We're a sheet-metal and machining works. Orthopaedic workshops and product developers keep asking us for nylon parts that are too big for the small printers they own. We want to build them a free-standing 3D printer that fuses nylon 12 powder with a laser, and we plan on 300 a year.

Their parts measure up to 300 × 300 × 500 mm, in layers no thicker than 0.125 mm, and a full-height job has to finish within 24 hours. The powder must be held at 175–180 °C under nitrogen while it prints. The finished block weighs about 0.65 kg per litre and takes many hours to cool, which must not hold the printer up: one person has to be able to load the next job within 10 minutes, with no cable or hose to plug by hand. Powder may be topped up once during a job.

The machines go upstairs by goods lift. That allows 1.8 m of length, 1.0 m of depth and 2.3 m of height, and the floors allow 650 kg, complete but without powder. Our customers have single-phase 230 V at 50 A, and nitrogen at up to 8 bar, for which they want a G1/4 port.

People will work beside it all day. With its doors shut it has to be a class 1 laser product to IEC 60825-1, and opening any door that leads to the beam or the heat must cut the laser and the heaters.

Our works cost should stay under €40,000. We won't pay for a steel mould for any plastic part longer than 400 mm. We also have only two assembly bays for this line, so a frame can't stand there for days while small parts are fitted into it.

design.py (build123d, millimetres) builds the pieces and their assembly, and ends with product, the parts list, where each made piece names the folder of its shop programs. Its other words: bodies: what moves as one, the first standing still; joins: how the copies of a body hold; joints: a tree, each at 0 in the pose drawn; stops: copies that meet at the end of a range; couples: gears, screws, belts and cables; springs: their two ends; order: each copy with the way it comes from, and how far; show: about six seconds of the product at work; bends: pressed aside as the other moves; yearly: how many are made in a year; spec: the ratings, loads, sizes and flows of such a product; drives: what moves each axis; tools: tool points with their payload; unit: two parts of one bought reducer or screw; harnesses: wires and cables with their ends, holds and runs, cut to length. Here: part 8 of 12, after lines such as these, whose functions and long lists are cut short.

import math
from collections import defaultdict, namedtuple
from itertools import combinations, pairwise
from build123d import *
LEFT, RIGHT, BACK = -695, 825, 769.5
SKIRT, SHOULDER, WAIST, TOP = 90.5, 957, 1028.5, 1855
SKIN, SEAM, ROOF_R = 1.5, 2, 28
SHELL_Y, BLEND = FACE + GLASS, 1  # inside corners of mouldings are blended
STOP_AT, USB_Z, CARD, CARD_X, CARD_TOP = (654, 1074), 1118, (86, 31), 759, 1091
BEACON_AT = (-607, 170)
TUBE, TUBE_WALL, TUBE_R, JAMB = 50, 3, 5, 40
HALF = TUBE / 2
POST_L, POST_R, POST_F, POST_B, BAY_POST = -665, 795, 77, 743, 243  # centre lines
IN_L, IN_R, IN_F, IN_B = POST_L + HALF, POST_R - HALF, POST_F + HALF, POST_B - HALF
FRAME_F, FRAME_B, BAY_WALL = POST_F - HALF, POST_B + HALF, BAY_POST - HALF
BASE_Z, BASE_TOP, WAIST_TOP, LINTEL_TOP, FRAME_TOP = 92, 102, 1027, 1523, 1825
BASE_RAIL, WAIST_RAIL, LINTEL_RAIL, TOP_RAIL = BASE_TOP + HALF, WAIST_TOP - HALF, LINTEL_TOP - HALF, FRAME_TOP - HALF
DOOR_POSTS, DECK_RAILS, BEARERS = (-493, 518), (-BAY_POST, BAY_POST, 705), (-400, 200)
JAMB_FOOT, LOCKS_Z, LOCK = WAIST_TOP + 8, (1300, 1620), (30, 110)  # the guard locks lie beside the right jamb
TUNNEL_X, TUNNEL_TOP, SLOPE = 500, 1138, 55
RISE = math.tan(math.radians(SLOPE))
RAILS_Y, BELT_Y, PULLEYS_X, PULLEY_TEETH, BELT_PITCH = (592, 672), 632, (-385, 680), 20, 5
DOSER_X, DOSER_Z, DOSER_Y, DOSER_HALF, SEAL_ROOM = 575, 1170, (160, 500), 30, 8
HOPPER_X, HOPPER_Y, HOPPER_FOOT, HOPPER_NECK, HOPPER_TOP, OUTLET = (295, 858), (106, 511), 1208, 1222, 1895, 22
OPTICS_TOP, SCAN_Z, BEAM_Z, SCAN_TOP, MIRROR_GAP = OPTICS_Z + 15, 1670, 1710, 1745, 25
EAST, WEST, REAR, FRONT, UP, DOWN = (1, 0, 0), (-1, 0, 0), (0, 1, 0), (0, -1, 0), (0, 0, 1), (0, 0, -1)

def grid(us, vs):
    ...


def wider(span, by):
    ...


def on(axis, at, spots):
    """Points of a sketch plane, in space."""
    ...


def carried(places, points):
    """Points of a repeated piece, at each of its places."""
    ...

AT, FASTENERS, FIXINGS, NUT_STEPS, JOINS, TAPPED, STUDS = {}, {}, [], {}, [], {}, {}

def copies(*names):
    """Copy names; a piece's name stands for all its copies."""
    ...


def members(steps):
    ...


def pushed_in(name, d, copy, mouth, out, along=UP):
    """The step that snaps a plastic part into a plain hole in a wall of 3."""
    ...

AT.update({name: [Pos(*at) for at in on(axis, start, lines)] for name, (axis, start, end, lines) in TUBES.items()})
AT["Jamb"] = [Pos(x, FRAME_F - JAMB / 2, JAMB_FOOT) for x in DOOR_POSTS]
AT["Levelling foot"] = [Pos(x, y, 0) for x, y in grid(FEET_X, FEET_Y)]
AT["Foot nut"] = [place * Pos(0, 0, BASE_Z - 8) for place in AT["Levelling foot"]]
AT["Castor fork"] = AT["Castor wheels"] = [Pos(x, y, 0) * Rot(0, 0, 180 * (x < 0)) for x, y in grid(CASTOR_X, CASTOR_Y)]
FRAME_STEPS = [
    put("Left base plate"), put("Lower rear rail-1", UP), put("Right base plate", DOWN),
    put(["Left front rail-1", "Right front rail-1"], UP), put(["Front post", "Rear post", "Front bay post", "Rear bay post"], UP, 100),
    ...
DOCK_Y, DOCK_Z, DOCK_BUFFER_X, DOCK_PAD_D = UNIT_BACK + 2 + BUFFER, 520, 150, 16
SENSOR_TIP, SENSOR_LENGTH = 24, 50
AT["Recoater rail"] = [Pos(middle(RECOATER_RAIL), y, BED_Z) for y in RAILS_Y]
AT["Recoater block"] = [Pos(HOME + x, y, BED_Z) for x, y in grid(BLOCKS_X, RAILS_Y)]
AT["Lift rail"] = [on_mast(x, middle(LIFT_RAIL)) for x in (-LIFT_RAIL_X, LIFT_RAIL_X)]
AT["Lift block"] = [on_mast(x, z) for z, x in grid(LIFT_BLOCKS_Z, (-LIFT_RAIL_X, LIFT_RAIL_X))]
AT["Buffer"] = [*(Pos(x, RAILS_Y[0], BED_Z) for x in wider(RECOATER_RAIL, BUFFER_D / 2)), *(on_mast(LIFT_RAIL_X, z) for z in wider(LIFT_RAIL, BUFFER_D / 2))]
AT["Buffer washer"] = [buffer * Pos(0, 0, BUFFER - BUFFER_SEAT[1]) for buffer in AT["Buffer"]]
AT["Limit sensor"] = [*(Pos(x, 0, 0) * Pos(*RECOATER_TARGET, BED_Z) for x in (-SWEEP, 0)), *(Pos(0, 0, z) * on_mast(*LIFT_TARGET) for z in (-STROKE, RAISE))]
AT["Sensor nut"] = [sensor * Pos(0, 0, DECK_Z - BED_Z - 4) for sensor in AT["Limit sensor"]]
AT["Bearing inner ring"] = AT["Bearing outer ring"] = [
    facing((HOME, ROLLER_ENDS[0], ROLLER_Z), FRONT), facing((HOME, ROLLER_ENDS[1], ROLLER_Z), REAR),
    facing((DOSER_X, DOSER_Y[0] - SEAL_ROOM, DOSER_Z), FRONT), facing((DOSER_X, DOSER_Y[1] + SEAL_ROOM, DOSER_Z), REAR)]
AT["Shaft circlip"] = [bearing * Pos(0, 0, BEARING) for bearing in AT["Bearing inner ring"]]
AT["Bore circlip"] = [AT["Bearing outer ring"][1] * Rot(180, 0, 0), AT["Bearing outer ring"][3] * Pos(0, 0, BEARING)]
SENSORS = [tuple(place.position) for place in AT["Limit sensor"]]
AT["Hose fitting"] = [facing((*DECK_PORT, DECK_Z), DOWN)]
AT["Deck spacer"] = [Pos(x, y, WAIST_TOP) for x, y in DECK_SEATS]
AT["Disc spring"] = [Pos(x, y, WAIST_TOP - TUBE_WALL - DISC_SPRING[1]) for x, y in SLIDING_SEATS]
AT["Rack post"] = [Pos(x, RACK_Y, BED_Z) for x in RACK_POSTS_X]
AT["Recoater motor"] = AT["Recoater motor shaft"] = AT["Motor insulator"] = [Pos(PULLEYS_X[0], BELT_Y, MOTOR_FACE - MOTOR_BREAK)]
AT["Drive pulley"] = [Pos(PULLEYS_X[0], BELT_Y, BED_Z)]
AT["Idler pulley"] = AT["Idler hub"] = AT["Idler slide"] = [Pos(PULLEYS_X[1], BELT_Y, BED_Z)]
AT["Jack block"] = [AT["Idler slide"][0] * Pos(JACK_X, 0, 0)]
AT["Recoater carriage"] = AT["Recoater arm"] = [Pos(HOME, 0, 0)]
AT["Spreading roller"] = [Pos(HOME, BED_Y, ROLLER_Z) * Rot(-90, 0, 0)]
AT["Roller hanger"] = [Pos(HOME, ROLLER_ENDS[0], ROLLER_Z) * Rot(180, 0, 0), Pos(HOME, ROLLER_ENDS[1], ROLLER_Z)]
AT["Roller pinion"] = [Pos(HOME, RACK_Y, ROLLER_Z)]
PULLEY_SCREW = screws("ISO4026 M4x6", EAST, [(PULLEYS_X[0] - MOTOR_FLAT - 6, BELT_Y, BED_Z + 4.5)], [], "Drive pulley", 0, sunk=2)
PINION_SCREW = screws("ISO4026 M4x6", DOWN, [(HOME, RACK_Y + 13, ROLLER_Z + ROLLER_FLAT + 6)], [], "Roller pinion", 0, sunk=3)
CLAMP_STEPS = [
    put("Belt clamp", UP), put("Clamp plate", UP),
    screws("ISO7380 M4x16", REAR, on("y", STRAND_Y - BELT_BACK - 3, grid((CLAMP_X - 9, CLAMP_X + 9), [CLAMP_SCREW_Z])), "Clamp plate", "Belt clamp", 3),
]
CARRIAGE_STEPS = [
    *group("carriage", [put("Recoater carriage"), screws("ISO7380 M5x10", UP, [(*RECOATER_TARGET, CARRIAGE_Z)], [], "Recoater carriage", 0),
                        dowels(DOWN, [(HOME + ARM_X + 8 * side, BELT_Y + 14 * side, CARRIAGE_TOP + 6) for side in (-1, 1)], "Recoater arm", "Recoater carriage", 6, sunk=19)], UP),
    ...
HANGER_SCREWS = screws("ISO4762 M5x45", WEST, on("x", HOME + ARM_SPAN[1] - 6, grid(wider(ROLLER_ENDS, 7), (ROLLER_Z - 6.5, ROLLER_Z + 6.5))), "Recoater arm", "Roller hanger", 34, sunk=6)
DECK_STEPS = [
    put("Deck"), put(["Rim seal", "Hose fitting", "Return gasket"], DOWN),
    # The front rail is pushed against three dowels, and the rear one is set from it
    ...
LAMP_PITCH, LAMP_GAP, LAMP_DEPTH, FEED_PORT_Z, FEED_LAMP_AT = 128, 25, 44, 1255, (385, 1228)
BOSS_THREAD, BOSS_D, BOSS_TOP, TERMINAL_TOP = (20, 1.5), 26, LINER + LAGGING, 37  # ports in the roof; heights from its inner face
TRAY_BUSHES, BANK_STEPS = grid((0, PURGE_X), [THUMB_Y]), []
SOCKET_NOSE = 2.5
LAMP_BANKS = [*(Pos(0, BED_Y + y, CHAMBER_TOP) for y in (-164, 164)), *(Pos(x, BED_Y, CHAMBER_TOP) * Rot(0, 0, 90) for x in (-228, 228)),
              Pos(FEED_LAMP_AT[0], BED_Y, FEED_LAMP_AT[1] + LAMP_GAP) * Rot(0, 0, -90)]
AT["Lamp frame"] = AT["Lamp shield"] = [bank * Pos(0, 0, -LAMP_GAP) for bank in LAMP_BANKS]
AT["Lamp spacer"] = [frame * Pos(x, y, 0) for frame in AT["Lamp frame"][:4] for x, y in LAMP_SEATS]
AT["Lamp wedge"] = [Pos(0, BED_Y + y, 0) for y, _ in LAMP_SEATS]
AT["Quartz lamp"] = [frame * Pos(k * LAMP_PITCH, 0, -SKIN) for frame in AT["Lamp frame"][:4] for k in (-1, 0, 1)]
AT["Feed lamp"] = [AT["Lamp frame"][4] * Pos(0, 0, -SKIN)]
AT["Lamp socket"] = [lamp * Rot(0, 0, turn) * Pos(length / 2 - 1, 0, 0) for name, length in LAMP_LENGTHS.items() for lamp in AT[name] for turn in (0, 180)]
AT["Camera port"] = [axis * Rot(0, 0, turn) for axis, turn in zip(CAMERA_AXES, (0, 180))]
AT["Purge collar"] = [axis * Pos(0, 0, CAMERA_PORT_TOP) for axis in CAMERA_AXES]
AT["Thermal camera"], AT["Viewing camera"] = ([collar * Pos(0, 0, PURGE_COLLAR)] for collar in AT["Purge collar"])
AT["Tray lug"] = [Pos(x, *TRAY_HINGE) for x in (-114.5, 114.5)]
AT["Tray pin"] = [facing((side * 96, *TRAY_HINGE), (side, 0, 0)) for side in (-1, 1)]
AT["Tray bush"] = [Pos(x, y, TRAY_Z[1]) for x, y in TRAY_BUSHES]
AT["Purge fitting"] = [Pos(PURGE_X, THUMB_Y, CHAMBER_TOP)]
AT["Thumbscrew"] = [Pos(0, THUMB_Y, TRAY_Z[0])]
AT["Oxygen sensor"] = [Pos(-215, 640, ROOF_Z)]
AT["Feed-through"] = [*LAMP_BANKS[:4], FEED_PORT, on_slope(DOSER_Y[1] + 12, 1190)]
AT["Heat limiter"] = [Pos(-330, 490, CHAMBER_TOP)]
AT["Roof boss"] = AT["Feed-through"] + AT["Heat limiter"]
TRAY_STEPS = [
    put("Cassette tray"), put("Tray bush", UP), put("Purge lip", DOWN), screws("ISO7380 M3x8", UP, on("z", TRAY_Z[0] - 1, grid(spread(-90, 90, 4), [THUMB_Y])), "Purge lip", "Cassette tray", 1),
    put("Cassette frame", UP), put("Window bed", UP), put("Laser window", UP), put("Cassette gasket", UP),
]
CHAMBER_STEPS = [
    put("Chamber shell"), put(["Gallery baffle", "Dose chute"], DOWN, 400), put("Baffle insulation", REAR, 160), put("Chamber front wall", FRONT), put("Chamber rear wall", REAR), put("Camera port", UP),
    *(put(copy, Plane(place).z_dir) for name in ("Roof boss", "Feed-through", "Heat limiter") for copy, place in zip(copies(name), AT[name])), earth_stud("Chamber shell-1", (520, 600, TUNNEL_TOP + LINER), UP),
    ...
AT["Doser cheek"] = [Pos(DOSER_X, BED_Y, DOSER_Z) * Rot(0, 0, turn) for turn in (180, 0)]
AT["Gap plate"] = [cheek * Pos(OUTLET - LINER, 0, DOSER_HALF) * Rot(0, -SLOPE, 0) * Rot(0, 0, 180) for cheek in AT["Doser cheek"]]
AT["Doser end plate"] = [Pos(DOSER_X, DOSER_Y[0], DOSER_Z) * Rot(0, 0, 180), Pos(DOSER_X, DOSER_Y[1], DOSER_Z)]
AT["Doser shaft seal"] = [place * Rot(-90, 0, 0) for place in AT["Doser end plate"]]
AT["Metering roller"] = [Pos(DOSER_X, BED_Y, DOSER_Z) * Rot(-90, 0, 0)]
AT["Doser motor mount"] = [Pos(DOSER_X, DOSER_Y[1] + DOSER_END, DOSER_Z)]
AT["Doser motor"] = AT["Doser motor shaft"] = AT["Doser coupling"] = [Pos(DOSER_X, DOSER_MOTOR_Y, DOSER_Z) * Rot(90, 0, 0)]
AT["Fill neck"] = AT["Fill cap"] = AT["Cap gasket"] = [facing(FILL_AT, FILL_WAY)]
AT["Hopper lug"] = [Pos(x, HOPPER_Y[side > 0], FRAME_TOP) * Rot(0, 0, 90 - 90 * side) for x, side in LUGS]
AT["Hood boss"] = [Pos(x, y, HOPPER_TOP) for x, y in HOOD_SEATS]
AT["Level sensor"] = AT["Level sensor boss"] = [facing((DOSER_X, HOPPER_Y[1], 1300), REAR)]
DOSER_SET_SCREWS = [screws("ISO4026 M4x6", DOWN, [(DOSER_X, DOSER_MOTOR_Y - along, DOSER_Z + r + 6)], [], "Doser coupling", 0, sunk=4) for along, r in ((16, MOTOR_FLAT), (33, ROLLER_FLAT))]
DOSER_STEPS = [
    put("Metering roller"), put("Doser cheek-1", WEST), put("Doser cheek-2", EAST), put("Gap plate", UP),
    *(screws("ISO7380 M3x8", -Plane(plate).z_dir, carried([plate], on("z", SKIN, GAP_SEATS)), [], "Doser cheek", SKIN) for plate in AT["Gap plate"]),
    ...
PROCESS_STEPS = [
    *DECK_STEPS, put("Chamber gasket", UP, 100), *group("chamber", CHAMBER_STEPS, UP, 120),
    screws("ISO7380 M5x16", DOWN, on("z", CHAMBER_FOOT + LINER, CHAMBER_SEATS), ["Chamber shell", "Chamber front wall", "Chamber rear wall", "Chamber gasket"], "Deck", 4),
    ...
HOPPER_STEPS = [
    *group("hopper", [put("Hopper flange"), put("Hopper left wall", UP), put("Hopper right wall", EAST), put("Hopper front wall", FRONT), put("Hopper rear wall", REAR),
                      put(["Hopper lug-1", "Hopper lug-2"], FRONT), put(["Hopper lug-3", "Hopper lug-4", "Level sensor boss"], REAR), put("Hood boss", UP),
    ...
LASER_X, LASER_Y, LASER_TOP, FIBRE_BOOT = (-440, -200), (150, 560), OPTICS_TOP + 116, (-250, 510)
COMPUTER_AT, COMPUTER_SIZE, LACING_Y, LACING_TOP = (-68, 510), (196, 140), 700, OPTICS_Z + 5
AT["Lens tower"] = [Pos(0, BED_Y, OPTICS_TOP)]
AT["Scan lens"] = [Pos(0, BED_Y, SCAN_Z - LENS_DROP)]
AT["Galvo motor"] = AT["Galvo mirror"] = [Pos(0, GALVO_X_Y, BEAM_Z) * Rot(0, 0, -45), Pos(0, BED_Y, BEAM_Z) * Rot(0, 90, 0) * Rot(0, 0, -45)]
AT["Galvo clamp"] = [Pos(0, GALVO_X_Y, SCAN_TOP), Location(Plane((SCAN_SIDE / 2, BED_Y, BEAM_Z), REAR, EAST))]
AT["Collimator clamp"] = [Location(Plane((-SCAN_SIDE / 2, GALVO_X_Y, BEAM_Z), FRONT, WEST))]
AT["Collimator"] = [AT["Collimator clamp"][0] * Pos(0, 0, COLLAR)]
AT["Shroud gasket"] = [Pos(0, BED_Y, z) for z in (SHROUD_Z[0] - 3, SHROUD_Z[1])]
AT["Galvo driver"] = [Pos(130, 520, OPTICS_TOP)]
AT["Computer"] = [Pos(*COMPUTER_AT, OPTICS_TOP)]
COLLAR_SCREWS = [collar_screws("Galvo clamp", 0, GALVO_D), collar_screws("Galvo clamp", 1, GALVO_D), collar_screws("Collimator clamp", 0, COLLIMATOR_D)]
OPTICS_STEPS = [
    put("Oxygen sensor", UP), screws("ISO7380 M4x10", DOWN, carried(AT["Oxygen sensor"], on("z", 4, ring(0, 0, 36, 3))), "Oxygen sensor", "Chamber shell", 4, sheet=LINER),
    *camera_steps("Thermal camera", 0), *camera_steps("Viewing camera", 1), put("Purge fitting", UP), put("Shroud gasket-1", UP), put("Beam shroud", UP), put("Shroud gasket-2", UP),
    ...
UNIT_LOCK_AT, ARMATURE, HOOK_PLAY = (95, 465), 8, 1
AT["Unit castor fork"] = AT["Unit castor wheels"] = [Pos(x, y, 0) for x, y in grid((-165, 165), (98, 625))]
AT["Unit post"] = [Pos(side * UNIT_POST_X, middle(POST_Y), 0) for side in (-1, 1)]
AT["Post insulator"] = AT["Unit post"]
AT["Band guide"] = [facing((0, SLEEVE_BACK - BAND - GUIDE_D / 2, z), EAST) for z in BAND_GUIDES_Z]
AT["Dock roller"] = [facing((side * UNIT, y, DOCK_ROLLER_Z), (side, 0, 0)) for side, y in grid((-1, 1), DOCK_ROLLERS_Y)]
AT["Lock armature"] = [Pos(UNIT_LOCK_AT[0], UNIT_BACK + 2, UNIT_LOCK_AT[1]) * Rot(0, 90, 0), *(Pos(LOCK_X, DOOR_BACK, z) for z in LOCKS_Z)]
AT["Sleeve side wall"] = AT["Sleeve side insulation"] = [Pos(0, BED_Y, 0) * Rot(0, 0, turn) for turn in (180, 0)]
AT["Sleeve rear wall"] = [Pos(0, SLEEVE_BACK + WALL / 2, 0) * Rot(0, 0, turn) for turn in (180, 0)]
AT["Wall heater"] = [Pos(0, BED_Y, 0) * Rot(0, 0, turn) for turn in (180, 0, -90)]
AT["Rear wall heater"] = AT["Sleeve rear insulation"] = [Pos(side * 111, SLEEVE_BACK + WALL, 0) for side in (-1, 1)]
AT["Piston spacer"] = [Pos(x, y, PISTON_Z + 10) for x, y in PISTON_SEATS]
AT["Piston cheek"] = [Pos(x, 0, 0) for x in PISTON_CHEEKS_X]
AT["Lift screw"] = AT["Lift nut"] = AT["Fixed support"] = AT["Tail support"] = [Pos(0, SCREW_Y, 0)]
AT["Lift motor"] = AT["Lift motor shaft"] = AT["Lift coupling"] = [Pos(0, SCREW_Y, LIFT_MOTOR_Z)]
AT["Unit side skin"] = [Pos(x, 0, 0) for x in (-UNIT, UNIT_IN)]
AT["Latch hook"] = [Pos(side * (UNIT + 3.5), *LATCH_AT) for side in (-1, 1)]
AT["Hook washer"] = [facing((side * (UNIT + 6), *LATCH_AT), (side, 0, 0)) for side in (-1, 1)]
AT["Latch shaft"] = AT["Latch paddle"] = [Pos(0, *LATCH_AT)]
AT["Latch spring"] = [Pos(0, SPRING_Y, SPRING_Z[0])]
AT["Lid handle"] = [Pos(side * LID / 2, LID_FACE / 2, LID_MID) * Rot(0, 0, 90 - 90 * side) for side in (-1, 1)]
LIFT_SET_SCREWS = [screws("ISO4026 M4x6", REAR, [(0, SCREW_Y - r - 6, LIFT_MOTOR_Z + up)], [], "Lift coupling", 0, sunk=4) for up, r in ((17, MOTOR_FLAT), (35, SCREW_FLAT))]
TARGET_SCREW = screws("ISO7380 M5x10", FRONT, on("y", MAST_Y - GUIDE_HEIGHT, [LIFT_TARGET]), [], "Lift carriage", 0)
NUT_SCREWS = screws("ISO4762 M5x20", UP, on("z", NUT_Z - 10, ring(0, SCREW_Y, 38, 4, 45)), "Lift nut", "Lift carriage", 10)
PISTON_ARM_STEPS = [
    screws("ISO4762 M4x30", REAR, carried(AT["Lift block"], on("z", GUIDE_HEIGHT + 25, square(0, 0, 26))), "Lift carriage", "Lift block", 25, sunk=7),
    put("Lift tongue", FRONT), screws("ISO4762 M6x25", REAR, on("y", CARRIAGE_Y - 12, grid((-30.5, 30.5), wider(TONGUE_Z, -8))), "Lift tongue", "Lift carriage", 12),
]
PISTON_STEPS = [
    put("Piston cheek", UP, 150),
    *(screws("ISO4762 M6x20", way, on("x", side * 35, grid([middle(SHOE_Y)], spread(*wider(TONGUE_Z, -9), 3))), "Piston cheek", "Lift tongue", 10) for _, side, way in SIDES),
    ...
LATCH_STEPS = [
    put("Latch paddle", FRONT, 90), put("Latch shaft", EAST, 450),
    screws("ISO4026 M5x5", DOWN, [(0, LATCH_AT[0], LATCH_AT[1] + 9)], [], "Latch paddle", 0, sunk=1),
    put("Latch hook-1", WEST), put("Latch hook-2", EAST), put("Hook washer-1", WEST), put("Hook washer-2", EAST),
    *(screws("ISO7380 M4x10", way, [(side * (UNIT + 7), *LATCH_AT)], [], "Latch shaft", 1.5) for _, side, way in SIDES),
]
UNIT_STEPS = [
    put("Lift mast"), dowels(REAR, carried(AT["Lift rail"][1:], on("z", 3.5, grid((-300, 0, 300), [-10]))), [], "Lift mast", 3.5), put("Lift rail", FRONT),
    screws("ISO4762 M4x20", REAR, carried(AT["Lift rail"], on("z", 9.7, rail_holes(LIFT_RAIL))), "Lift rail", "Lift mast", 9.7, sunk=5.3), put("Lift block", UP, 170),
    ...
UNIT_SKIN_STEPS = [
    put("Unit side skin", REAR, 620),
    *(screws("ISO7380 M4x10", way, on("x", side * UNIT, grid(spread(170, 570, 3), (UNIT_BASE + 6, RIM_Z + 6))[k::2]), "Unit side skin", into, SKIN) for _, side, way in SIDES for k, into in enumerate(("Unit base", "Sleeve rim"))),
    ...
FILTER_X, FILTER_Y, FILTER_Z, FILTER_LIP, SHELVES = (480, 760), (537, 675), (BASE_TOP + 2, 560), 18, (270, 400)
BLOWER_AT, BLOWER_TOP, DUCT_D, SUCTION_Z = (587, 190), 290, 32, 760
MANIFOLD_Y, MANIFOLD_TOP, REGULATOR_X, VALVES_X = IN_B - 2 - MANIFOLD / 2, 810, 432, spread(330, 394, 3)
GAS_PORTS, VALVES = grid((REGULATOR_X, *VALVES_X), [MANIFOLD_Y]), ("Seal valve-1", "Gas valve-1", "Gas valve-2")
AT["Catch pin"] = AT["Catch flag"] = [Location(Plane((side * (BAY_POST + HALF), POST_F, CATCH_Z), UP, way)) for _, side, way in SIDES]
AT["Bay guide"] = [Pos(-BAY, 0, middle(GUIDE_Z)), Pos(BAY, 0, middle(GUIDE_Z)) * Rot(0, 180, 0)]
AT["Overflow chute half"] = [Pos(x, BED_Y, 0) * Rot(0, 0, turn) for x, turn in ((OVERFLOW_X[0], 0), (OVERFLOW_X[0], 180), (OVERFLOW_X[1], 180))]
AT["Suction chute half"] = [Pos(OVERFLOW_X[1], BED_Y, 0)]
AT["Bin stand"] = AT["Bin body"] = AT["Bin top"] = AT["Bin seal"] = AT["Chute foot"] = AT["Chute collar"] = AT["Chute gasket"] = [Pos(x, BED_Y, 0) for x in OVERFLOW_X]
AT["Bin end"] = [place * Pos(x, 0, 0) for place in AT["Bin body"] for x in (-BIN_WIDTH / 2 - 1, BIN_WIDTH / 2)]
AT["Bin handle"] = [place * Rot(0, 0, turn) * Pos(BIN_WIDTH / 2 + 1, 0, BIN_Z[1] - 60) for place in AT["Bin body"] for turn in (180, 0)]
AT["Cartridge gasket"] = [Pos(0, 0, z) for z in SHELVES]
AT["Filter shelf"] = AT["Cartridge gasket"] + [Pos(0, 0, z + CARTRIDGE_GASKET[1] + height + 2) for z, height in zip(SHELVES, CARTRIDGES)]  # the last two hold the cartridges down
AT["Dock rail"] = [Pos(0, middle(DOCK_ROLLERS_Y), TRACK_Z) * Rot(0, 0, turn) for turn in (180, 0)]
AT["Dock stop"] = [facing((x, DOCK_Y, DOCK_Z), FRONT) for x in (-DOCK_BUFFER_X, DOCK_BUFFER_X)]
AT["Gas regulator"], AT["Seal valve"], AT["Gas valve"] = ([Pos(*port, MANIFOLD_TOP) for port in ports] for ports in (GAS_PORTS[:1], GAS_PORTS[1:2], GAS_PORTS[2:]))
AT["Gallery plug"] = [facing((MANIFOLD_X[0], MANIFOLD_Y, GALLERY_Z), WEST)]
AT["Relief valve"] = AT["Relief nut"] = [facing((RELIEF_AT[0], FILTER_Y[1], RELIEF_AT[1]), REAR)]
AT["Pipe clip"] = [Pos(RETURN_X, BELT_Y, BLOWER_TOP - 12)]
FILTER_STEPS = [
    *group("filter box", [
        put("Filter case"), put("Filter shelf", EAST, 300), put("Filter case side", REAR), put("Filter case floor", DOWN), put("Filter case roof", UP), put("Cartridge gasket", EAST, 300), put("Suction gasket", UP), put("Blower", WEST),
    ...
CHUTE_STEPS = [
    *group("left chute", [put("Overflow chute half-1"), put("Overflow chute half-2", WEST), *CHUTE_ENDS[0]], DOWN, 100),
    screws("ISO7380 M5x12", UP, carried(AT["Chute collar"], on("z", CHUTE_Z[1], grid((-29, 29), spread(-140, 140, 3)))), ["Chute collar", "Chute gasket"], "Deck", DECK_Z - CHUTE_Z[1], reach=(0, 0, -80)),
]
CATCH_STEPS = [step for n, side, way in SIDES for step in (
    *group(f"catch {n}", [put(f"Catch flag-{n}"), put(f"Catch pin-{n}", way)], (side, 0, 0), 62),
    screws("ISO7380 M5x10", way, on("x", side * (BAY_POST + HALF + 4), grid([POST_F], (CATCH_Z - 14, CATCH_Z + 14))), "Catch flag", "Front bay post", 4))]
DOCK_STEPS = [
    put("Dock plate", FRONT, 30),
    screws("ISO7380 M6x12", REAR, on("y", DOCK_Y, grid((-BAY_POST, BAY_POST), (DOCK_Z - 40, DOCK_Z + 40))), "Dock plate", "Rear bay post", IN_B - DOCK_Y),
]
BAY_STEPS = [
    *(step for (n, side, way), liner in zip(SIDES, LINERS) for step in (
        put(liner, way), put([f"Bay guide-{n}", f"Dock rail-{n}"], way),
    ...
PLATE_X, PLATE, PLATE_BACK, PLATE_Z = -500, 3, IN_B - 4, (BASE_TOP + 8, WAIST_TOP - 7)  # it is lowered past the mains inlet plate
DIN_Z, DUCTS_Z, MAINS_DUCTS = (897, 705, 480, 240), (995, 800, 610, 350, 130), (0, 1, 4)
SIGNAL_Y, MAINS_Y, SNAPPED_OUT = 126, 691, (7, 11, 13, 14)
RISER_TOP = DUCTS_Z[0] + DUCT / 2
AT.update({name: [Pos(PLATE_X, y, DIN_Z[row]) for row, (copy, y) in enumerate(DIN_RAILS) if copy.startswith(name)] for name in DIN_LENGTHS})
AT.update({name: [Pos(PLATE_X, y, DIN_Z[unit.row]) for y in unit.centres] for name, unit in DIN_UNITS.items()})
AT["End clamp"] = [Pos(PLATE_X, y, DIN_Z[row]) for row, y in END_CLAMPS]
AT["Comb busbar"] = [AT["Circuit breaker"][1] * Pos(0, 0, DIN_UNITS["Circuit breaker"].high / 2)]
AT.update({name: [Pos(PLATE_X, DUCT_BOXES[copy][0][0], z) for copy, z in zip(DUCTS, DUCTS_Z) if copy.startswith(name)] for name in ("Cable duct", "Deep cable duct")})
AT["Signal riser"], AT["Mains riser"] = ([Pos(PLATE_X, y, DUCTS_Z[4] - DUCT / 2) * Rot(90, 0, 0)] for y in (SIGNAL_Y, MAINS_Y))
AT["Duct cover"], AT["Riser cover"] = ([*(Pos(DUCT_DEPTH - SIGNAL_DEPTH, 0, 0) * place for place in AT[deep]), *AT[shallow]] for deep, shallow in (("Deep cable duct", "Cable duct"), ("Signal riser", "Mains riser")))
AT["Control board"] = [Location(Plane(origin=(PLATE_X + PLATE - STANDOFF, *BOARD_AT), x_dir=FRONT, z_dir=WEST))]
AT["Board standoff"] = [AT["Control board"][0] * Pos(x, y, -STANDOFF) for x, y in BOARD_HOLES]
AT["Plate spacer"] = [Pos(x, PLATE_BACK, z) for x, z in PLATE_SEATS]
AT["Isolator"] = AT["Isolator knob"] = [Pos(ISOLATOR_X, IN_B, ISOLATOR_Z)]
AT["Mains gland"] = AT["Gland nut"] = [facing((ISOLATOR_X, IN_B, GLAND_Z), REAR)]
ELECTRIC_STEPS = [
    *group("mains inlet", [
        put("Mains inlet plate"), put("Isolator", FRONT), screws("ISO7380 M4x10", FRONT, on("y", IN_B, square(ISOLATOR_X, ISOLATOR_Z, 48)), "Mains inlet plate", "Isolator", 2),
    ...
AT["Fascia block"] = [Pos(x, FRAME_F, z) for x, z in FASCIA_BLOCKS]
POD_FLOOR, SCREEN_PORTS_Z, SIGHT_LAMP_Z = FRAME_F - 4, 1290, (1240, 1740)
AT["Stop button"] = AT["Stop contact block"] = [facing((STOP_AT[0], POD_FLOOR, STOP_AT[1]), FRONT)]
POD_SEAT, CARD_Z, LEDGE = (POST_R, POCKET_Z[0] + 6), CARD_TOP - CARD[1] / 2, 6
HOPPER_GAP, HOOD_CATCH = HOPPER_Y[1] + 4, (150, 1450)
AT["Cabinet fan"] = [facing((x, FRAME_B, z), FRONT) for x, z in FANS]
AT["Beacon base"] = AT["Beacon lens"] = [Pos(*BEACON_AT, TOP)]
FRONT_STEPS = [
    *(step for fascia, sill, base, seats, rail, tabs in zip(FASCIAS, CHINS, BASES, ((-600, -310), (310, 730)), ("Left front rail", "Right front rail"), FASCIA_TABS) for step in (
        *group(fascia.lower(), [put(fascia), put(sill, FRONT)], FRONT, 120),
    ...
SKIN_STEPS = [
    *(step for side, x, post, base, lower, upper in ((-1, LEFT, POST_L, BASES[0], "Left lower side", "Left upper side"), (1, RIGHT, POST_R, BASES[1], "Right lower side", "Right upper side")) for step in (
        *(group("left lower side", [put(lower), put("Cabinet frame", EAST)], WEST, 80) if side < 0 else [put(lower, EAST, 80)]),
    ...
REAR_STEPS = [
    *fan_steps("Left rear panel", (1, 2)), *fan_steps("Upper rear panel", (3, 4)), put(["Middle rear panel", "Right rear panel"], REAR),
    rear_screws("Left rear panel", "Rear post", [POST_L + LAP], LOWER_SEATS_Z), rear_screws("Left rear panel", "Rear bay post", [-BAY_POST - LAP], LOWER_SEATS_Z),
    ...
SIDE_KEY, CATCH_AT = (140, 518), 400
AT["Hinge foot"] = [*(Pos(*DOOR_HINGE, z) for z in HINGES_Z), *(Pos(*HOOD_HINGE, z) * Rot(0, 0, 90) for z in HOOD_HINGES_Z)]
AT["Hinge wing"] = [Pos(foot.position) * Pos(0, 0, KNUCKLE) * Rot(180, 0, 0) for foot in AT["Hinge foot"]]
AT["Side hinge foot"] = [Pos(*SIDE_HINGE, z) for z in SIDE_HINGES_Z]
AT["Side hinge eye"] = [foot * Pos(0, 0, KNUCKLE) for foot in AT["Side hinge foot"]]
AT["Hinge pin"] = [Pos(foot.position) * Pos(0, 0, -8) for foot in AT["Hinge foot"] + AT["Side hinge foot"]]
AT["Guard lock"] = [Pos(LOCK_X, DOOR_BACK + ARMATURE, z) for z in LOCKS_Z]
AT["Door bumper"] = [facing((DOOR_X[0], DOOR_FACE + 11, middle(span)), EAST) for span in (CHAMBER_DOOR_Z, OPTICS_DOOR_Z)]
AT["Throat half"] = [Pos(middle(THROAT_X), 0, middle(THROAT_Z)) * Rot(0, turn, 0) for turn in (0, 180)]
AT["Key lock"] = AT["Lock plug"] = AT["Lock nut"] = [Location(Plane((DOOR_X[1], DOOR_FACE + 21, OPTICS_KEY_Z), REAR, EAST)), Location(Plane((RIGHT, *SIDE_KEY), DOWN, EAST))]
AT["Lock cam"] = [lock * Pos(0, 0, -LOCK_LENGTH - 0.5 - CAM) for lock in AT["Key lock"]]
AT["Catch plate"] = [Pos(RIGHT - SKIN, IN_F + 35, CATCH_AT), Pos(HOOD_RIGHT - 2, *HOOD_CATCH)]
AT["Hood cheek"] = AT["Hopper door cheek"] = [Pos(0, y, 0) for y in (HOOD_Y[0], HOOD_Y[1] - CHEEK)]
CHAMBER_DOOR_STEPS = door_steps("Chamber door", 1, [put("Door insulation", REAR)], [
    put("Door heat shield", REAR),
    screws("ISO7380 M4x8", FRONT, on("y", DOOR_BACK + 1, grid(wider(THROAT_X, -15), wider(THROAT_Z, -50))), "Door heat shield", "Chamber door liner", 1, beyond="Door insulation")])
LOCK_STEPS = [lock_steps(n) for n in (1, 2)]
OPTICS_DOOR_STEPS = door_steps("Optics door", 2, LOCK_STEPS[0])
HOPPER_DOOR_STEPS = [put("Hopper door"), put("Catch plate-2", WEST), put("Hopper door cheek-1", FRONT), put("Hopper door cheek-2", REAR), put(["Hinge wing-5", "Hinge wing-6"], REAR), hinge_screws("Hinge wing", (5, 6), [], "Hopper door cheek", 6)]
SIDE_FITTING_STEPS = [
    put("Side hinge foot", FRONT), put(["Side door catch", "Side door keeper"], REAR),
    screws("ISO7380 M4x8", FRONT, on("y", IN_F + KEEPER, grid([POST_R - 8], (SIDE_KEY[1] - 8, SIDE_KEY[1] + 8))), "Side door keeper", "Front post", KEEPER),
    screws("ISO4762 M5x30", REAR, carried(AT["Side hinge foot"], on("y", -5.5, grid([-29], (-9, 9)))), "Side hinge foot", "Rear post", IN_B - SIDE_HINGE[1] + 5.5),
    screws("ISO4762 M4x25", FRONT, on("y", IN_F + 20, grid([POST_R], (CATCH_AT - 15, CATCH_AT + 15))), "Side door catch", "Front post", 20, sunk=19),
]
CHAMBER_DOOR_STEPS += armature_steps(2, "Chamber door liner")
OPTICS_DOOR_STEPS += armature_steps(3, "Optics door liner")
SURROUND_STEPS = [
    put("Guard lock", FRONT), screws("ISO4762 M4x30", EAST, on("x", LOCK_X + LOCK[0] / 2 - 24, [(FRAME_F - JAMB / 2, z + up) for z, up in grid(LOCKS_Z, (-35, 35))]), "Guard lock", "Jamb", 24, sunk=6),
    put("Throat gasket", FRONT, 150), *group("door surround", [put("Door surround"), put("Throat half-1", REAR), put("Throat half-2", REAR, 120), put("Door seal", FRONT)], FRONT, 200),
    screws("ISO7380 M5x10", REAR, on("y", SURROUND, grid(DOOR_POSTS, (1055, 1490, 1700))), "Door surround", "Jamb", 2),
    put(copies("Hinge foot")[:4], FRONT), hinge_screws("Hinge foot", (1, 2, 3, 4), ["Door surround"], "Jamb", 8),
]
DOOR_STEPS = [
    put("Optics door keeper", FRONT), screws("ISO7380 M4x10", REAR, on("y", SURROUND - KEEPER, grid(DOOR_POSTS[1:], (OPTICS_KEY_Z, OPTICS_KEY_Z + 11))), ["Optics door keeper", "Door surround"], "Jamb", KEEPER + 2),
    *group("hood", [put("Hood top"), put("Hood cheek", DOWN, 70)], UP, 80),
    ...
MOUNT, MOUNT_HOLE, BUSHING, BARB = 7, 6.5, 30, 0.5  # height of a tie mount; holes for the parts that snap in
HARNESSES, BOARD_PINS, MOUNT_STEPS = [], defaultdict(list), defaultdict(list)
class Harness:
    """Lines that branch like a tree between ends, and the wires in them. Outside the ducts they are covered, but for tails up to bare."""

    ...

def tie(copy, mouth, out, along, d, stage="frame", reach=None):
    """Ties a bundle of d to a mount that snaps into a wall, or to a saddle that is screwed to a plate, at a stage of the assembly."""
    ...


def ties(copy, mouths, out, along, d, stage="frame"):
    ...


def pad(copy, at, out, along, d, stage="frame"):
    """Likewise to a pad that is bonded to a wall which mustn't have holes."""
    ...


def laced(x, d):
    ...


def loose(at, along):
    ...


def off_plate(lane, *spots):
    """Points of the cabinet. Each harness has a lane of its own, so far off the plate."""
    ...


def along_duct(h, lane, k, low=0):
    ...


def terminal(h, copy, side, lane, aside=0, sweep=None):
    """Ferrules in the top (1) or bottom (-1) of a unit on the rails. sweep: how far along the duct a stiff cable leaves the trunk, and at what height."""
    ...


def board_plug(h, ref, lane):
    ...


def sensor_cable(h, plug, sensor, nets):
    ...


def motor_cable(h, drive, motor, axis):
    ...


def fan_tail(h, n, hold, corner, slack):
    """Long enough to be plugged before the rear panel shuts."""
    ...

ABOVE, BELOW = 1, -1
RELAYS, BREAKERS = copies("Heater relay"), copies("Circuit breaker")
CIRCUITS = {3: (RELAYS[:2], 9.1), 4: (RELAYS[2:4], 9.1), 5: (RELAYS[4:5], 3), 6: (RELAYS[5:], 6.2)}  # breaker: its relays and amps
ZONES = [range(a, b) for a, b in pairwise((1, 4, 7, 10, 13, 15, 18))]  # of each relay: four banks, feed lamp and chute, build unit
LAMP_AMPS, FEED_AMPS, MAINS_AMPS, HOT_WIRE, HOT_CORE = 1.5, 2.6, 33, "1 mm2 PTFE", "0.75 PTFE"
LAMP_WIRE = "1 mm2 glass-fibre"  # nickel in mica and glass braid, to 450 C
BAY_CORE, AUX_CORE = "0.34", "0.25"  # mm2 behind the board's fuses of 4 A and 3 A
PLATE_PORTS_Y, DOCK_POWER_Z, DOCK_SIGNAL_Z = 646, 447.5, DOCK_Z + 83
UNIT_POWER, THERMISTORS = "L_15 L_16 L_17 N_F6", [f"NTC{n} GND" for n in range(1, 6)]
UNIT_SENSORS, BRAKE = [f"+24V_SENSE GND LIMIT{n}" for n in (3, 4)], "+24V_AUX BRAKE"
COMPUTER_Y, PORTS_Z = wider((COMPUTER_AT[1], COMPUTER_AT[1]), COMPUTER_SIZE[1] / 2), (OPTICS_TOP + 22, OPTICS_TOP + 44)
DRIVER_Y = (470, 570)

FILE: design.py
def wire_chamber():
    """Inside: each bank's wires lie between its frame and the roof; the chute's mat has its own feed-through."""
    for k, bank in enumerate(LAMP_BANKS):
        h, up, low = Harness(f"Lamp bank {k + 1}", members(BANK_STEPS[k])[-1]), Plane(bank).z_dir, -LAMP_GAP / 2 - 1
        h.way(*carried([bank], on("z", low, grid((-1.5 * LAMP_PITCH, 1.5 * LAMP_PITCH), [-14]))))
        roof = Plane(AT["Feed-through"][k])
        port = h.end(f"Feed-through-{k + 1}", "lead", roof.origin, -roof.z_dir, roof.offset(low).origin, row=list(roof.x_dir), pitch=4)
        holders = [h.end(copy, "screw", place.position + up * SOCKET_NOSE, up, place.position + up * (LAMP_GAP + SKIN + low)) for copy, place in list(zip(copies("Lamp socket"), AT["Lamp socket"]))[6 * k:6 * k + 6]]
        for zone, live in enumerate(holders[::2], 3 * k + 1):
            h.wires(LAMP_WIRE, LAMP_AMPS if k < 4 else FEED_AMPS, f"L_{zone}", port, live)
        h.wires(LAMP_WIRE, 3 * LAMP_AMPS if k < 4 else FEED_AMPS, f"N_F{3 + k // 2}", port, *holders[1::2])

    h, place, level = Harness("Chute lead", "Chute heater-1"), AT["Feed-through"][5], TUNNEL_TOP - 31
    (_, y, _), inward = place.position, -Plane(place).z_dir
    mat = h.end("Chute heater-1", "lead", (DOSER_X - 2, DOSER_Y[1] - 10, level + 7), Vector(1, 0, -1).normalized(), (DOSER_X + 5, DOSER_Y[1] - 10, level), (DOSER_X + 5, y, level),
                (TUNNEL_X, y, level), place.position + inward * 18)
    h.wires(HOT_WIRE, 0.5, "L_14 N_F5", mat, h.end("Feed-through-6", "screw", place.position, inward, row=list(REAR), pitch=4))


def wire_dock_power(lane=22):
    h = Harness("Dock power", "frame", "braid")
    MOUNT_STEPS["frame"].append(pushed_in("Snap bushing", BUSHING, "Electrics plate-1", (PLATE_X + PLATE, PLATE_PORTS_Y, DOCK_POWER_Z), EAST))
    h.way(*off_plate(lane, (196, DUCTS_Z[1]), (MAINS_Y, DUCTS_Z[1]), (MAINS_Y, DOCK_POWER_Z)), loose(*off_plate(lane, (MAINS_Y - 24, DOCK_POWER_Z)), FRONT),
          *off_plate(lane, (PLATE_PORTS_Y, DOCK_POWER_Z)), (PLATE_X + 50, PLATE_PORTS_Y, DOCK_POWER_Z), (-320, DOCK_Y - 12, DOCK_POWER_Z),
          *ties("Dock plate-1", on("y", DOCK_Y, grid((-195, -60), [DOCK_POWER_Z])), FRONT, EAST, 10), (0, DOCK_Y - 12, DOCK_POWER_Z))
    socket = h.end("Dock socket-1", "ferrule", (0, DOCK_Y - 12, DOCK_Z - 20), DOWN, row=list(EAST), pitch=7)
    h.wires("1.5 mm2", 0, "PE", terminal(h, "Terminal block-1", BELOW, lane, -10), socket)
    h.wires("1.5 mm2", CIRCUITS[6][1], UNIT_POWER, terminal(h, RELAYS[5], ABOVE, lane, -25), socket)

def wire_cabinet():
    """Low voltage on the plate: supplies to fuses, fuses to board, safety relay and drives, and the board's control lines."""
    h, lane = Harness("DC feeds"), 32
    along_duct(h, lane, 3)
    for supply, fuses, net in (("Logic supply-1", "Fuse block-1", "+24V"), ("Laser supply-1", "Fuse block-2", "+48V")):
        h.wires("4 mm2", 15, f"{net}_MAIN GND", terminal(h, supply, ABOVE, lane, -14), terminal(h, fuses, BELOW, lane))

    h, lane = Harness("DC branches"), 48
    along_duct(h, lane, 3)
    low, high = (terminal(h, copy, BELOW, lane) for copy in copies("Fuse block"))
    h.wires("1 mm2", 6, "+24V GND", low, board_plug(h, "J1", lane))
    h.wires("0.5 mm2", 1, "+24V_SAFETY GND", low, terminal(h, "Safety relay-1", BELOW, lane))
    for drive, axis in zip(copies("Stepper drive"), DRIVEN):
        h.wires("0.75 mm2", 2, f"+48V_{axis} GND", high, terminal(h, drive, BELOW, lane))

    h, lane = Harness("Drive control"), 16
    along_duct(h, lane, 3, 10)
    plug = board_plug(h, "J2", lane)
    for drive, axis in zip(copies("Stepper drive"), DRIVEN):
        h.cores("0.14", 0.02, f"+5V {axis}_STEP {axis}_DIR {axis}_ON" + " ALARM GND" * (axis == DRIVEN[0]), plug, terminal(h, drive, BELOW, lane))
    h.cores("0.14", 0.05, "GUARD0 GUARD2 COVER1 COVER4 SAFE RESET", plug, terminal(h, "Safety relay-1", BELOW, lane))

    h, lane = Harness("Relay control"), 14
    h.way(*off_plate(lane, (620, DUCTS_Z[2]), (SIGNAL_Y, DUCTS_Z[2])), *(pad("Signal riser-1", at, WEST, UP, 13) for at in off_plate(2, (SIGNAL_Y, DUCTS_Z[2] + 45), (SIGNAL_Y, DUCTS_Z[1] - 45))),
          *off_plate(lane, (SIGNAL_Y, DUCTS_Z[1] - 8), (620, DUCTS_Z[1] - 8)))
    plug, relays = board_plug(h, "J5", lane), [terminal(h, copy, BELOW, lane) for copy in RELAYS]
    for relay, zones in zip(relays, ZONES):
        h.cores("0.14", 0.02, " ".join(f"HEAT{zone}" for zone in zones), plug, relay)
    for pair in zip(relays[::2], relays[1::2]):
        h.wires("AWG24", 0.1, "+24V_SENSE", plug, *pair)
    safety, coils = terminal(h, "Safety relay-1", ABOVE, lane), [terminal(h, copy, BELOW, lane, -8) for copy in copies("Contactor")]
    for n, coil in enumerate(coils, 1):
        h.cores("0.25 PTFE 600 V", 0.3, f"COIL{n} GND MIRROR{n} MIRROR", safety, coil)


def wire_bay(lane=49):
    """Through the plate and across the dock plate: recoater, build unit, gas valves, blower and the lower fans."""
    h, level, near = Harness("Bay", "frame", "braid"), DOCK_SIGNAL_Z, DOCK_Y - 14
    MOUNT_STEPS["frame"].append(pushed_in("Snap bushing", BUSHING, "Electrics plate-1", (PLATE_X + PLATE, PLATE_PORTS_Y, level), EAST))
    h.way(*off_plate(lane, (150, level)), loose(*off_plate(lane, (590, level)), REAR), *off_plate(lane, (PLATE_PORTS_Y, level)), (PLATE_X + 30, PLATE_PORTS_Y, level), (-415, near, level),
          *ties("Dock plate-1", on("y", DOCK_Y, grid((-195, -60), [level])), FRONT, EAST, 16), tie("Dock plate-1", (170, DOCK_Y, level), FRONT, EAST, 11), (BAY_POST, IN_B - 14, level))
    bay, dock = board_plug(h, "J3", lane), board_plug(h, "J4", lane)
    drives = [terminal(h, copy, ABOVE, lane, sweep=(40, level)) for copy in copies("Stepper drive")[:2]]

    fan_ties = ties("Electrics plate-1", on("y", PLATE_BACK, grid([PLATE_X + 20], (610, 450))), REAR, DOWN, 7)
    h.way((-445, 673, 640), (PLATE_X + 45, PLATE_BACK + 10, 670), (PLATE_X + 20, PLATE_BACK + 10, 660), *fan_ties)
    for n, hold in zip((2, 1), fan_ties):
        h.cores(BAY_CORE, 0.2, "+24V_BAY GND", bay, fan_tail(h, n, hold, (1, -1), 40))

    h.way((PULLEYS_X[0], near, level), pad("Mains inlet plate-1", (PULLEYS_X[0], IN_B - 2, 770), FRONT, UP, 12), (PULLEYS_X[0], near, 860), (PULLEYS_X[0], BELT_Y, 930))
    motor = h.end("Recoater motor-1", "Micro-Fit 2x5", *carried(AT["Recoater motor"], [(0, 0, -56)]), DOWN, row=list(EAST))
    motor_cable(h, drives[0], motor, DRIVEN[0])
    h.cable("6x0.14 screened cable", 5, drives[0], motor, 0.1, "+5V_ENCODER GND A+ A- B+ B-")

    socket = h.end("Dock socket-1", "Micro-Fit 2x12", (0, DOCK_Y - 12, DOCK_Z + 20), UP, row=list(EAST))
    motor_cable(h, drives[1], socket, DRIVEN[1])
    for size, nets in (("0.14", UNIT_SENSORS), (AUX_CORE, [BRAKE, "COVER3 COVER4"]), ("0.14", THERMISTORS)):
        h.cores(size, 0.3, " ".join(nets), dock, socket)

    h.way((BAY_POST, IN_B - 11, 640), tie("Rear bay post-2", (BAY_POST, IN_B, 700), FRONT, UP, 10), tie("Rear bay post-2", (BAY_POST, IN_B, 915), FRONT, UP, 6), (BAY_POST, IN_B - 10, 960),
          (290, IN_B - 10, 960), (320, IN_B - 10, WAIST_RAIL), *ties("Lower rear rail-2", on("y", IN_B, grid((360, 570), [WAIST_RAIL])), FRONT, EAST, 6, "bare frame"), (SENSORS[1][0], IN_B - 10, WAIST_RAIL), (SENSORS[1][0], 680, 960))
    for n, (x, y, z) in enumerate(SENSORS[:2], 1):
        lead = [(x, y, 960), *[(PULLEYS_X[0] + 60, near, 820)] * (n == 1)]
        sensor_cable(h, bay, h.end(f"Limit sensor-{n}", "M8 4", (x, y, z + SENSOR_TIP - SENSOR_LENGTH), DOWN, *lead), f"+24V_SENSE GND LIMIT{n}")
    coils = MANIFOLD_TOP + 38
    h.way((BAY_POST, MANIFOLD_Y - 45, coils), (VALVES_X[-1], MANIFOLD_Y - 45, coils))
    for n, x in enumerate(VALVES_X, 1):
        h.cores(BAY_CORE, 0.2, f"+24V_BAY VALVE{n}", bay, h.end(VALVES[n - 1], "JST XH 2", (x, MANIFOLD_Y - 11, coils), FRONT, (x, MANIFOLD_Y - 45, coils), row=list(EAST), keyed="by the length of its tail"))
    h.way((BAY_POST - 35, IN_B - 14, 560), (BAY_POST - 35, IN_B - 14, 440), (BAY_POST, IN_B - 10, 400), *ties("Rear bay post-2", on("y", IN_B, grid([BAY_POST], (370, 230))), FRONT, DOWN, 6))
    x, z = UNIT_LOCK_AT
    lock = h.end("Unit lock-1", "JST XH 4", (x + LOCK[1] / 2, near, z), EAST, (BAY_POST - 50, near, z), (BAY_POST - 35, IN_B - 14, z + 20), row=list(UP))
    h.cores(AUX_CORE, 0.25, "+24V_AUX LOCK3", dock, lock)
    h.cores("0.14 PTFE", 0.05, "COVER_B2 COVER_B3", terminal(h, "Safety relay-1", ABOVE, lane, sweep=(-30, level)), lock)
    blower = h.end("Blower-1", "Micro-Fit 2x1", (FILTER_X[0] - 95, *BLOWER_AT), WEST, (FILTER_X[0] - 140, *BLOWER_AT), (BAY_POST, IN_B - 10, BLOWER_AT[1]))
    h.cores("0.5", 2.5, "+24V_BAY BLOWER", bay, blower)


def out_of_the_riser(lane, y):
    return *off_plate(lane, (620, DUCTS_Z[2] - 4), (y, DUCTS_Z[2] - 4)), loose(*off_plate(lane, (y, RISER_TOP)), UP), *off_plate(lane, (y, WAIST_TOP + 20))


def wire_optics(lane=36):
    """Up the back of the left door post, along the left bearer and the lacing bar, and on to the doser."""
    h, post, level = Harness("Optics", cover="braid"), DOOR_POSTS[0], LINTEL_TOP + HALF
    behind, beside_bearer = IN_F + 16, BEARERS[0] - HALF - 16
    fan_ties = laced(-350, 17), laced(-240, 15)
    h.way(*out_of_the_riser(lane, SIGNAL_Y - 6), (post, behind, 1130), *ties("Door post-1", on("y", IN_F, grid([post], (1190, 1430))), REAR, UP, 18), (post, behind, level), (beside_bearer, 230, level),
          *ties("Optics bearer-1", on("x", BEARERS[0] - HALF, grid((290, 550), [level])), WEST, REAR, 18), (beside_bearer, 600, level), (beside_bearer - 20, LACING_Y, LACING_TOP + 9),
          *fan_ties, laced(-20, 12), laced(130, 11), (250, LACING_Y, LACING_TOP + 5), (320, IN_B - 12, LINTEL_RAIL),
          *ties("Upper rear rail-1", on("y", IN_B, grid((370, 520), [LINTEL_RAIL])), FRONT, EAST, 10), (DOSER_X, IN_B - 12, LINTEL_RAIL), (DOSER_X, 640, 1250))
    plug, usb = board_plug(h, "J7", lane), board_plug(h, "J6", lane)
    low, high = (terminal(h, copy, ABOVE, lane) for copy in copies("Fuse block"))

    def from_behind(copy, by, x, y, z, ramp=70):
        return h.end(copy, by, (x, y, z), REAR, (x, LACING_Y - ramp, z), (x, LACING_Y, LACING_TOP + 7), row=list(EAST))

    h.wires("2.5 mm2", 10.5, "+48V_LASER GND", high, from_behind("Fibre laser-1", "Mega-Fit 2x1", -380, LASER_Y[1], PORTS_Z[1]))
    h.wires("0.75 mm2", 2.5, "+24V_COMPUTER GND", low, from_behind("Computer-1", "pluggable 5.08 2", -50, COMPUTER_Y[1], PORTS_Z[0]))
    h.wires("0.75 mm2", 2.5, "+24V_SCAN GND", low, from_behind("Galvo driver-1", "pluggable 3.81 2", 160, DRIVER_Y[1], PORTS_Z[0]))
    h.cable("USB cable", 4, usb, from_behind("Computer-1", "USB-A", -80, COMPUTER_Y[1], PORTS_Z[0], 50), 0.1, "VBUS USB_N USB_P GND")
    x, y, z = AT["Oxygen sensor"][0].position
    sensor_cable(h, plug, h.end("Oxygen sensor-1", "M12 4", (x, y, z + 55), UP, (x, y, LACING_TOP + 8)), "+24V_AUX GND OXYGEN")
    x, y, z = AT["Heat limiter"][0].position
    h.cores("0.14 PTFE", 0.05, "COVER2 COVER3", plug, h.end("Heat limiter-1", "spade 4.8", (x, y, z + TERMINAL_TOP), UP, (x, y, level), (x, 630, level), (x, 660, LACING_TOP + 8), row=list(EAST), pitch=10))
    for n, hold in zip((3, 4), fan_ties):
        h.cores(AUX_CORE, 0.2, "+24V_AUX GND", plug, fan_tail(h, n, hold, (-1, -1), 48))
    sensor_cable(h, plug, h.end("Level sensor-1", "M12 4", *carried(AT["Level sensor"], [(0, 0, 62)]), REAR), "+24V_SENSE GND LEVEL")
    motor_cable(h, terminal(h, "Stepper drive-3", ABOVE, lane, sweep=(-40, DUCTS_Z[2] - 4)), h.end("Doser motor-1", "Micro-Fit 2x2", (DOSER_X, 640, DOSER_Z + 21), UP), DRIVEN[2])
    top = tie("Front top rail-1", (post - 70, POST_F, TOP_RAIL - HALF), DOWN, WEST, 5)
    h.way((post, behind, 1470), (post - 35, behind - 6, 1520), (post - 35, POST_F, 1590), tie("Door post-1", (post - HALF, POST_F, 1650), WEST, UP, 5), (post - 35, POST_F, top.at.Z), top)
    beam = tie("Top beam-1", (IN_L - 15, IN_F + 45, TOP_RAIL - HALF), DOWN, REAR, 5)
    h.way(top, (IN_L + 35, POST_F, top.at.Z), (beam.at.X, IN_F + 25, top.at.Z), beam)
    h.cores(AUX_CORE, 0.1, "+24V_AUX RED AMBER GREEN", plug, h.end("Beacon base-1", "Micro-Fit 2x2", (*BEACON_AT, TOP), DOWN, (IN_L + 5, BEACON_AT[1] + 15, top.at.Z), beam, slack=30))

def wire_column(lane=24):
    """Over the chamber door to the guard locks, the control column and the two door catches; the computer's cables join it on the way."""
    h, (left, right), under = Harness("Column", cover="braid"), wider(DOOR_POSTS, -HALF), LINTEL_RAIL - HALF
    level, side, gap = 1190, IN_R - 10, (IN_R - 15, IN_F + 14)
    h.way(*out_of_the_riser(lane, SIGNAL_Y + 2), (left + 12, IN_F + 16, 1075), (left + 12, POST_F, 1130), *ties("Door post-1", on("x", left, grid([POST_F], (1190, 1410))), EAST, UP, 12), (left + 12, POST_F, under - 12),
          tie("Lintel-1", (-230, POST_F, under), DOWN, EAST, 12), *ties("Lintel-1", on("z", under, grid((-40, 190, 410), [POST_F])), DOWN, EAST, 17), (right - 15, POST_F, under - 15),
          tie("Door post-2", (right, POST_F, 1370), WEST, DOWN, 15), (right - 15, POST_F, 1310), (right - 22, IN_F + 16, 1255), (right + 45, IN_F + 16, 1170), (right + 85, IN_F + 16, 1170),
          (620, POST_F + 8, level), (side, POST_F, level))
    plug = board_plug(h, "J8", lane)

    jamb = DOOR_POSTS[1], FRAME_F - JAMB / 2
    wall = jamb[0] - JAMB / 2
    holds = ties("Jamb-2", on("x", wall, grid([jamb[1]], (1410, 1505))), WEST, UP, 7)
    h.way((right - 15, POST_F, 1405), (holds[0].at.X, jamb[1], 1445), holds[0])
    h.way((holds[0].at.X, jamb[1], 1445), holds[1])
    safety = terminal(h, "Safety relay-1", ABOVE, lane)
    for n, (z, end, hold) in enumerate(zip(LOCKS_Z, (1, -1), holds), 1):
        lock = h.end(f"Guard lock-{n}", "JST PH 6", (hold.at.X, jamb[1], z + end * LOCK[1] / 2), (0, 0, end), hold, row=list(REAR))
        h.cores(f"{AUX_CORE} PTFE", 0.25, f"+24V_AUX LOCK{n} GUARD{n - 1} GUARD{n}", plug, lock)
        h.cores("0.14 PTFE", 0.05, f"GUARD_B{n - 1} GUARD_B{n}", safety, lock)

    lamp = DOOR_POSTS[1] + HALF + 3
    h.cores(AUX_CORE, 0.2, "+24V_AUX SIGHT", plug, h.end("Sight lamp-1", "lead", (lamp, POST_F, SIGHT_LAMP_Z[0]), DOWN, (lamp + 10, POST_F, 1170)))
    stop_block = h.end("Stop contact block-1", "ferrule", (STOP_AT[0], POST_F + 7, STOP_AT[1] + 16), UP, (STOP_AT[0], POST_F + 6, level), row=list(EAST), pitch=7)
    h.cores("0.14", 0.05, "S11 S12 S21 S22", safety, stop_block)
    power, touch, picture = (h.end("Touch screen-1", by, (x, SHELL_Y + 22, SCREEN_PORTS_Z), DOWN, (x, SHELL_Y + 22, level + 28), (x - 36, POST_F + 5, level), row=list(EAST))
                             for by, x in (("Micro-Fit 2x1", 725), ("USB-B", 700), ("HDMI", 670)))
    h.cores(AUX_CORE, 0.5, "+24V_AUX GND", plug, power)
    socket = h.end("USB socket-1", "lead", (STOP_AT[0], POD_FLOOR + 12, USB_Z + 5), UP, (STOP_AT[0], POD_FLOOR + 12, level - 45), (STOP_AT[0] - 20, POST_F + 7, level))
    reader = h.end("Card reader-1", "lead", (740, POD_FLOOR + 9, CARD_Z), REAR, (740, POST_F + 8, CARD_Z), (740, POST_F + 1, level))

    deck = tie("Optics plate-1", (-125, 210, OPTICS_TOP), UP, REAR, 12, "top")
    fork = (-125, 320, PORTS_Z[0])
    h.way((-60, POST_F, under - 14), (-125, FRAME_F - 24, under - 14), (-125, FRAME_F - 20, LINTEL_TOP + 30), (-125, IN_F, PORTS_Z[0]), deck, fork)
    for x, by, kind, d, unit in ((-158, "HDMI", "HDMI cable", 5.5, picture), (-134, "USB-A", "USB cable", 4, touch), (-112, "USB-A", "USB cable", 4, socket), (-90, "USB-A", "USB cable", 4, reader)):
        h.cable(kind, d, h.end("Computer-1", by, (x, COMPUTER_Y[0], PORTS_Z[0]), FRONT, (x, COMPUTER_Y[0] - 50, PORTS_Z[0]), fork, row=list(EAST), keyed="any port will do"), unit)

    high = tie("Front post-2", (IN_R, POST_F, 1300), WEST, UP, 4)
    slope = Vector(1, 0, RISE).normalized()
    last = pad("Hopper right wall-1", Vector(DOSER_X + OUTLET, HOOD_CATCH[0], HOPPER_NECK) + slope * 225, (slope.Z, 0, -slope.X), slope, 4, "top")
    h.way((side, POST_F, level), high, (side, POST_F, 1330), (*gap, 1345), last.at - slope * 45, last)
    catch = h.end("Hopper door catch-1", "JST XH 2", (RIGHT, *HOOD_CATCH), WEST, (POST_R - 25, *HOOD_CATCH), last, slack=32)
    h.cores("0.14", 0.05, "+24V_SENSE HOPPER", plug, catch)
    h.way((side, POST_F, level), tie("Front post-2", (IN_R, POST_F, 1130), WEST, DOWN, 4), (side, POST_F, 1100), (*gap, 1050), (*gap, 960), (side, POST_F, 920),
          *ties("Front post-2", on("x", IN_R, grid([POST_F], (890, 670, 450))), WEST, DOWN, 4))
    catch = h.end("Side door catch-1", "JST XH 4", (POST_R - 10, IN_F + 25, CATCH_AT), WEST, (side, IN_F + 25, CATCH_AT), (side, POST_F, CATCH_AT + 20), row=list(UP))
    h.cores("0.14", 0.05, "COVER1 COVER2", plug, catch)
    h.cores("0.14 PTFE", 0.05, "COVER_B1 COVER_B2", safety, catch)
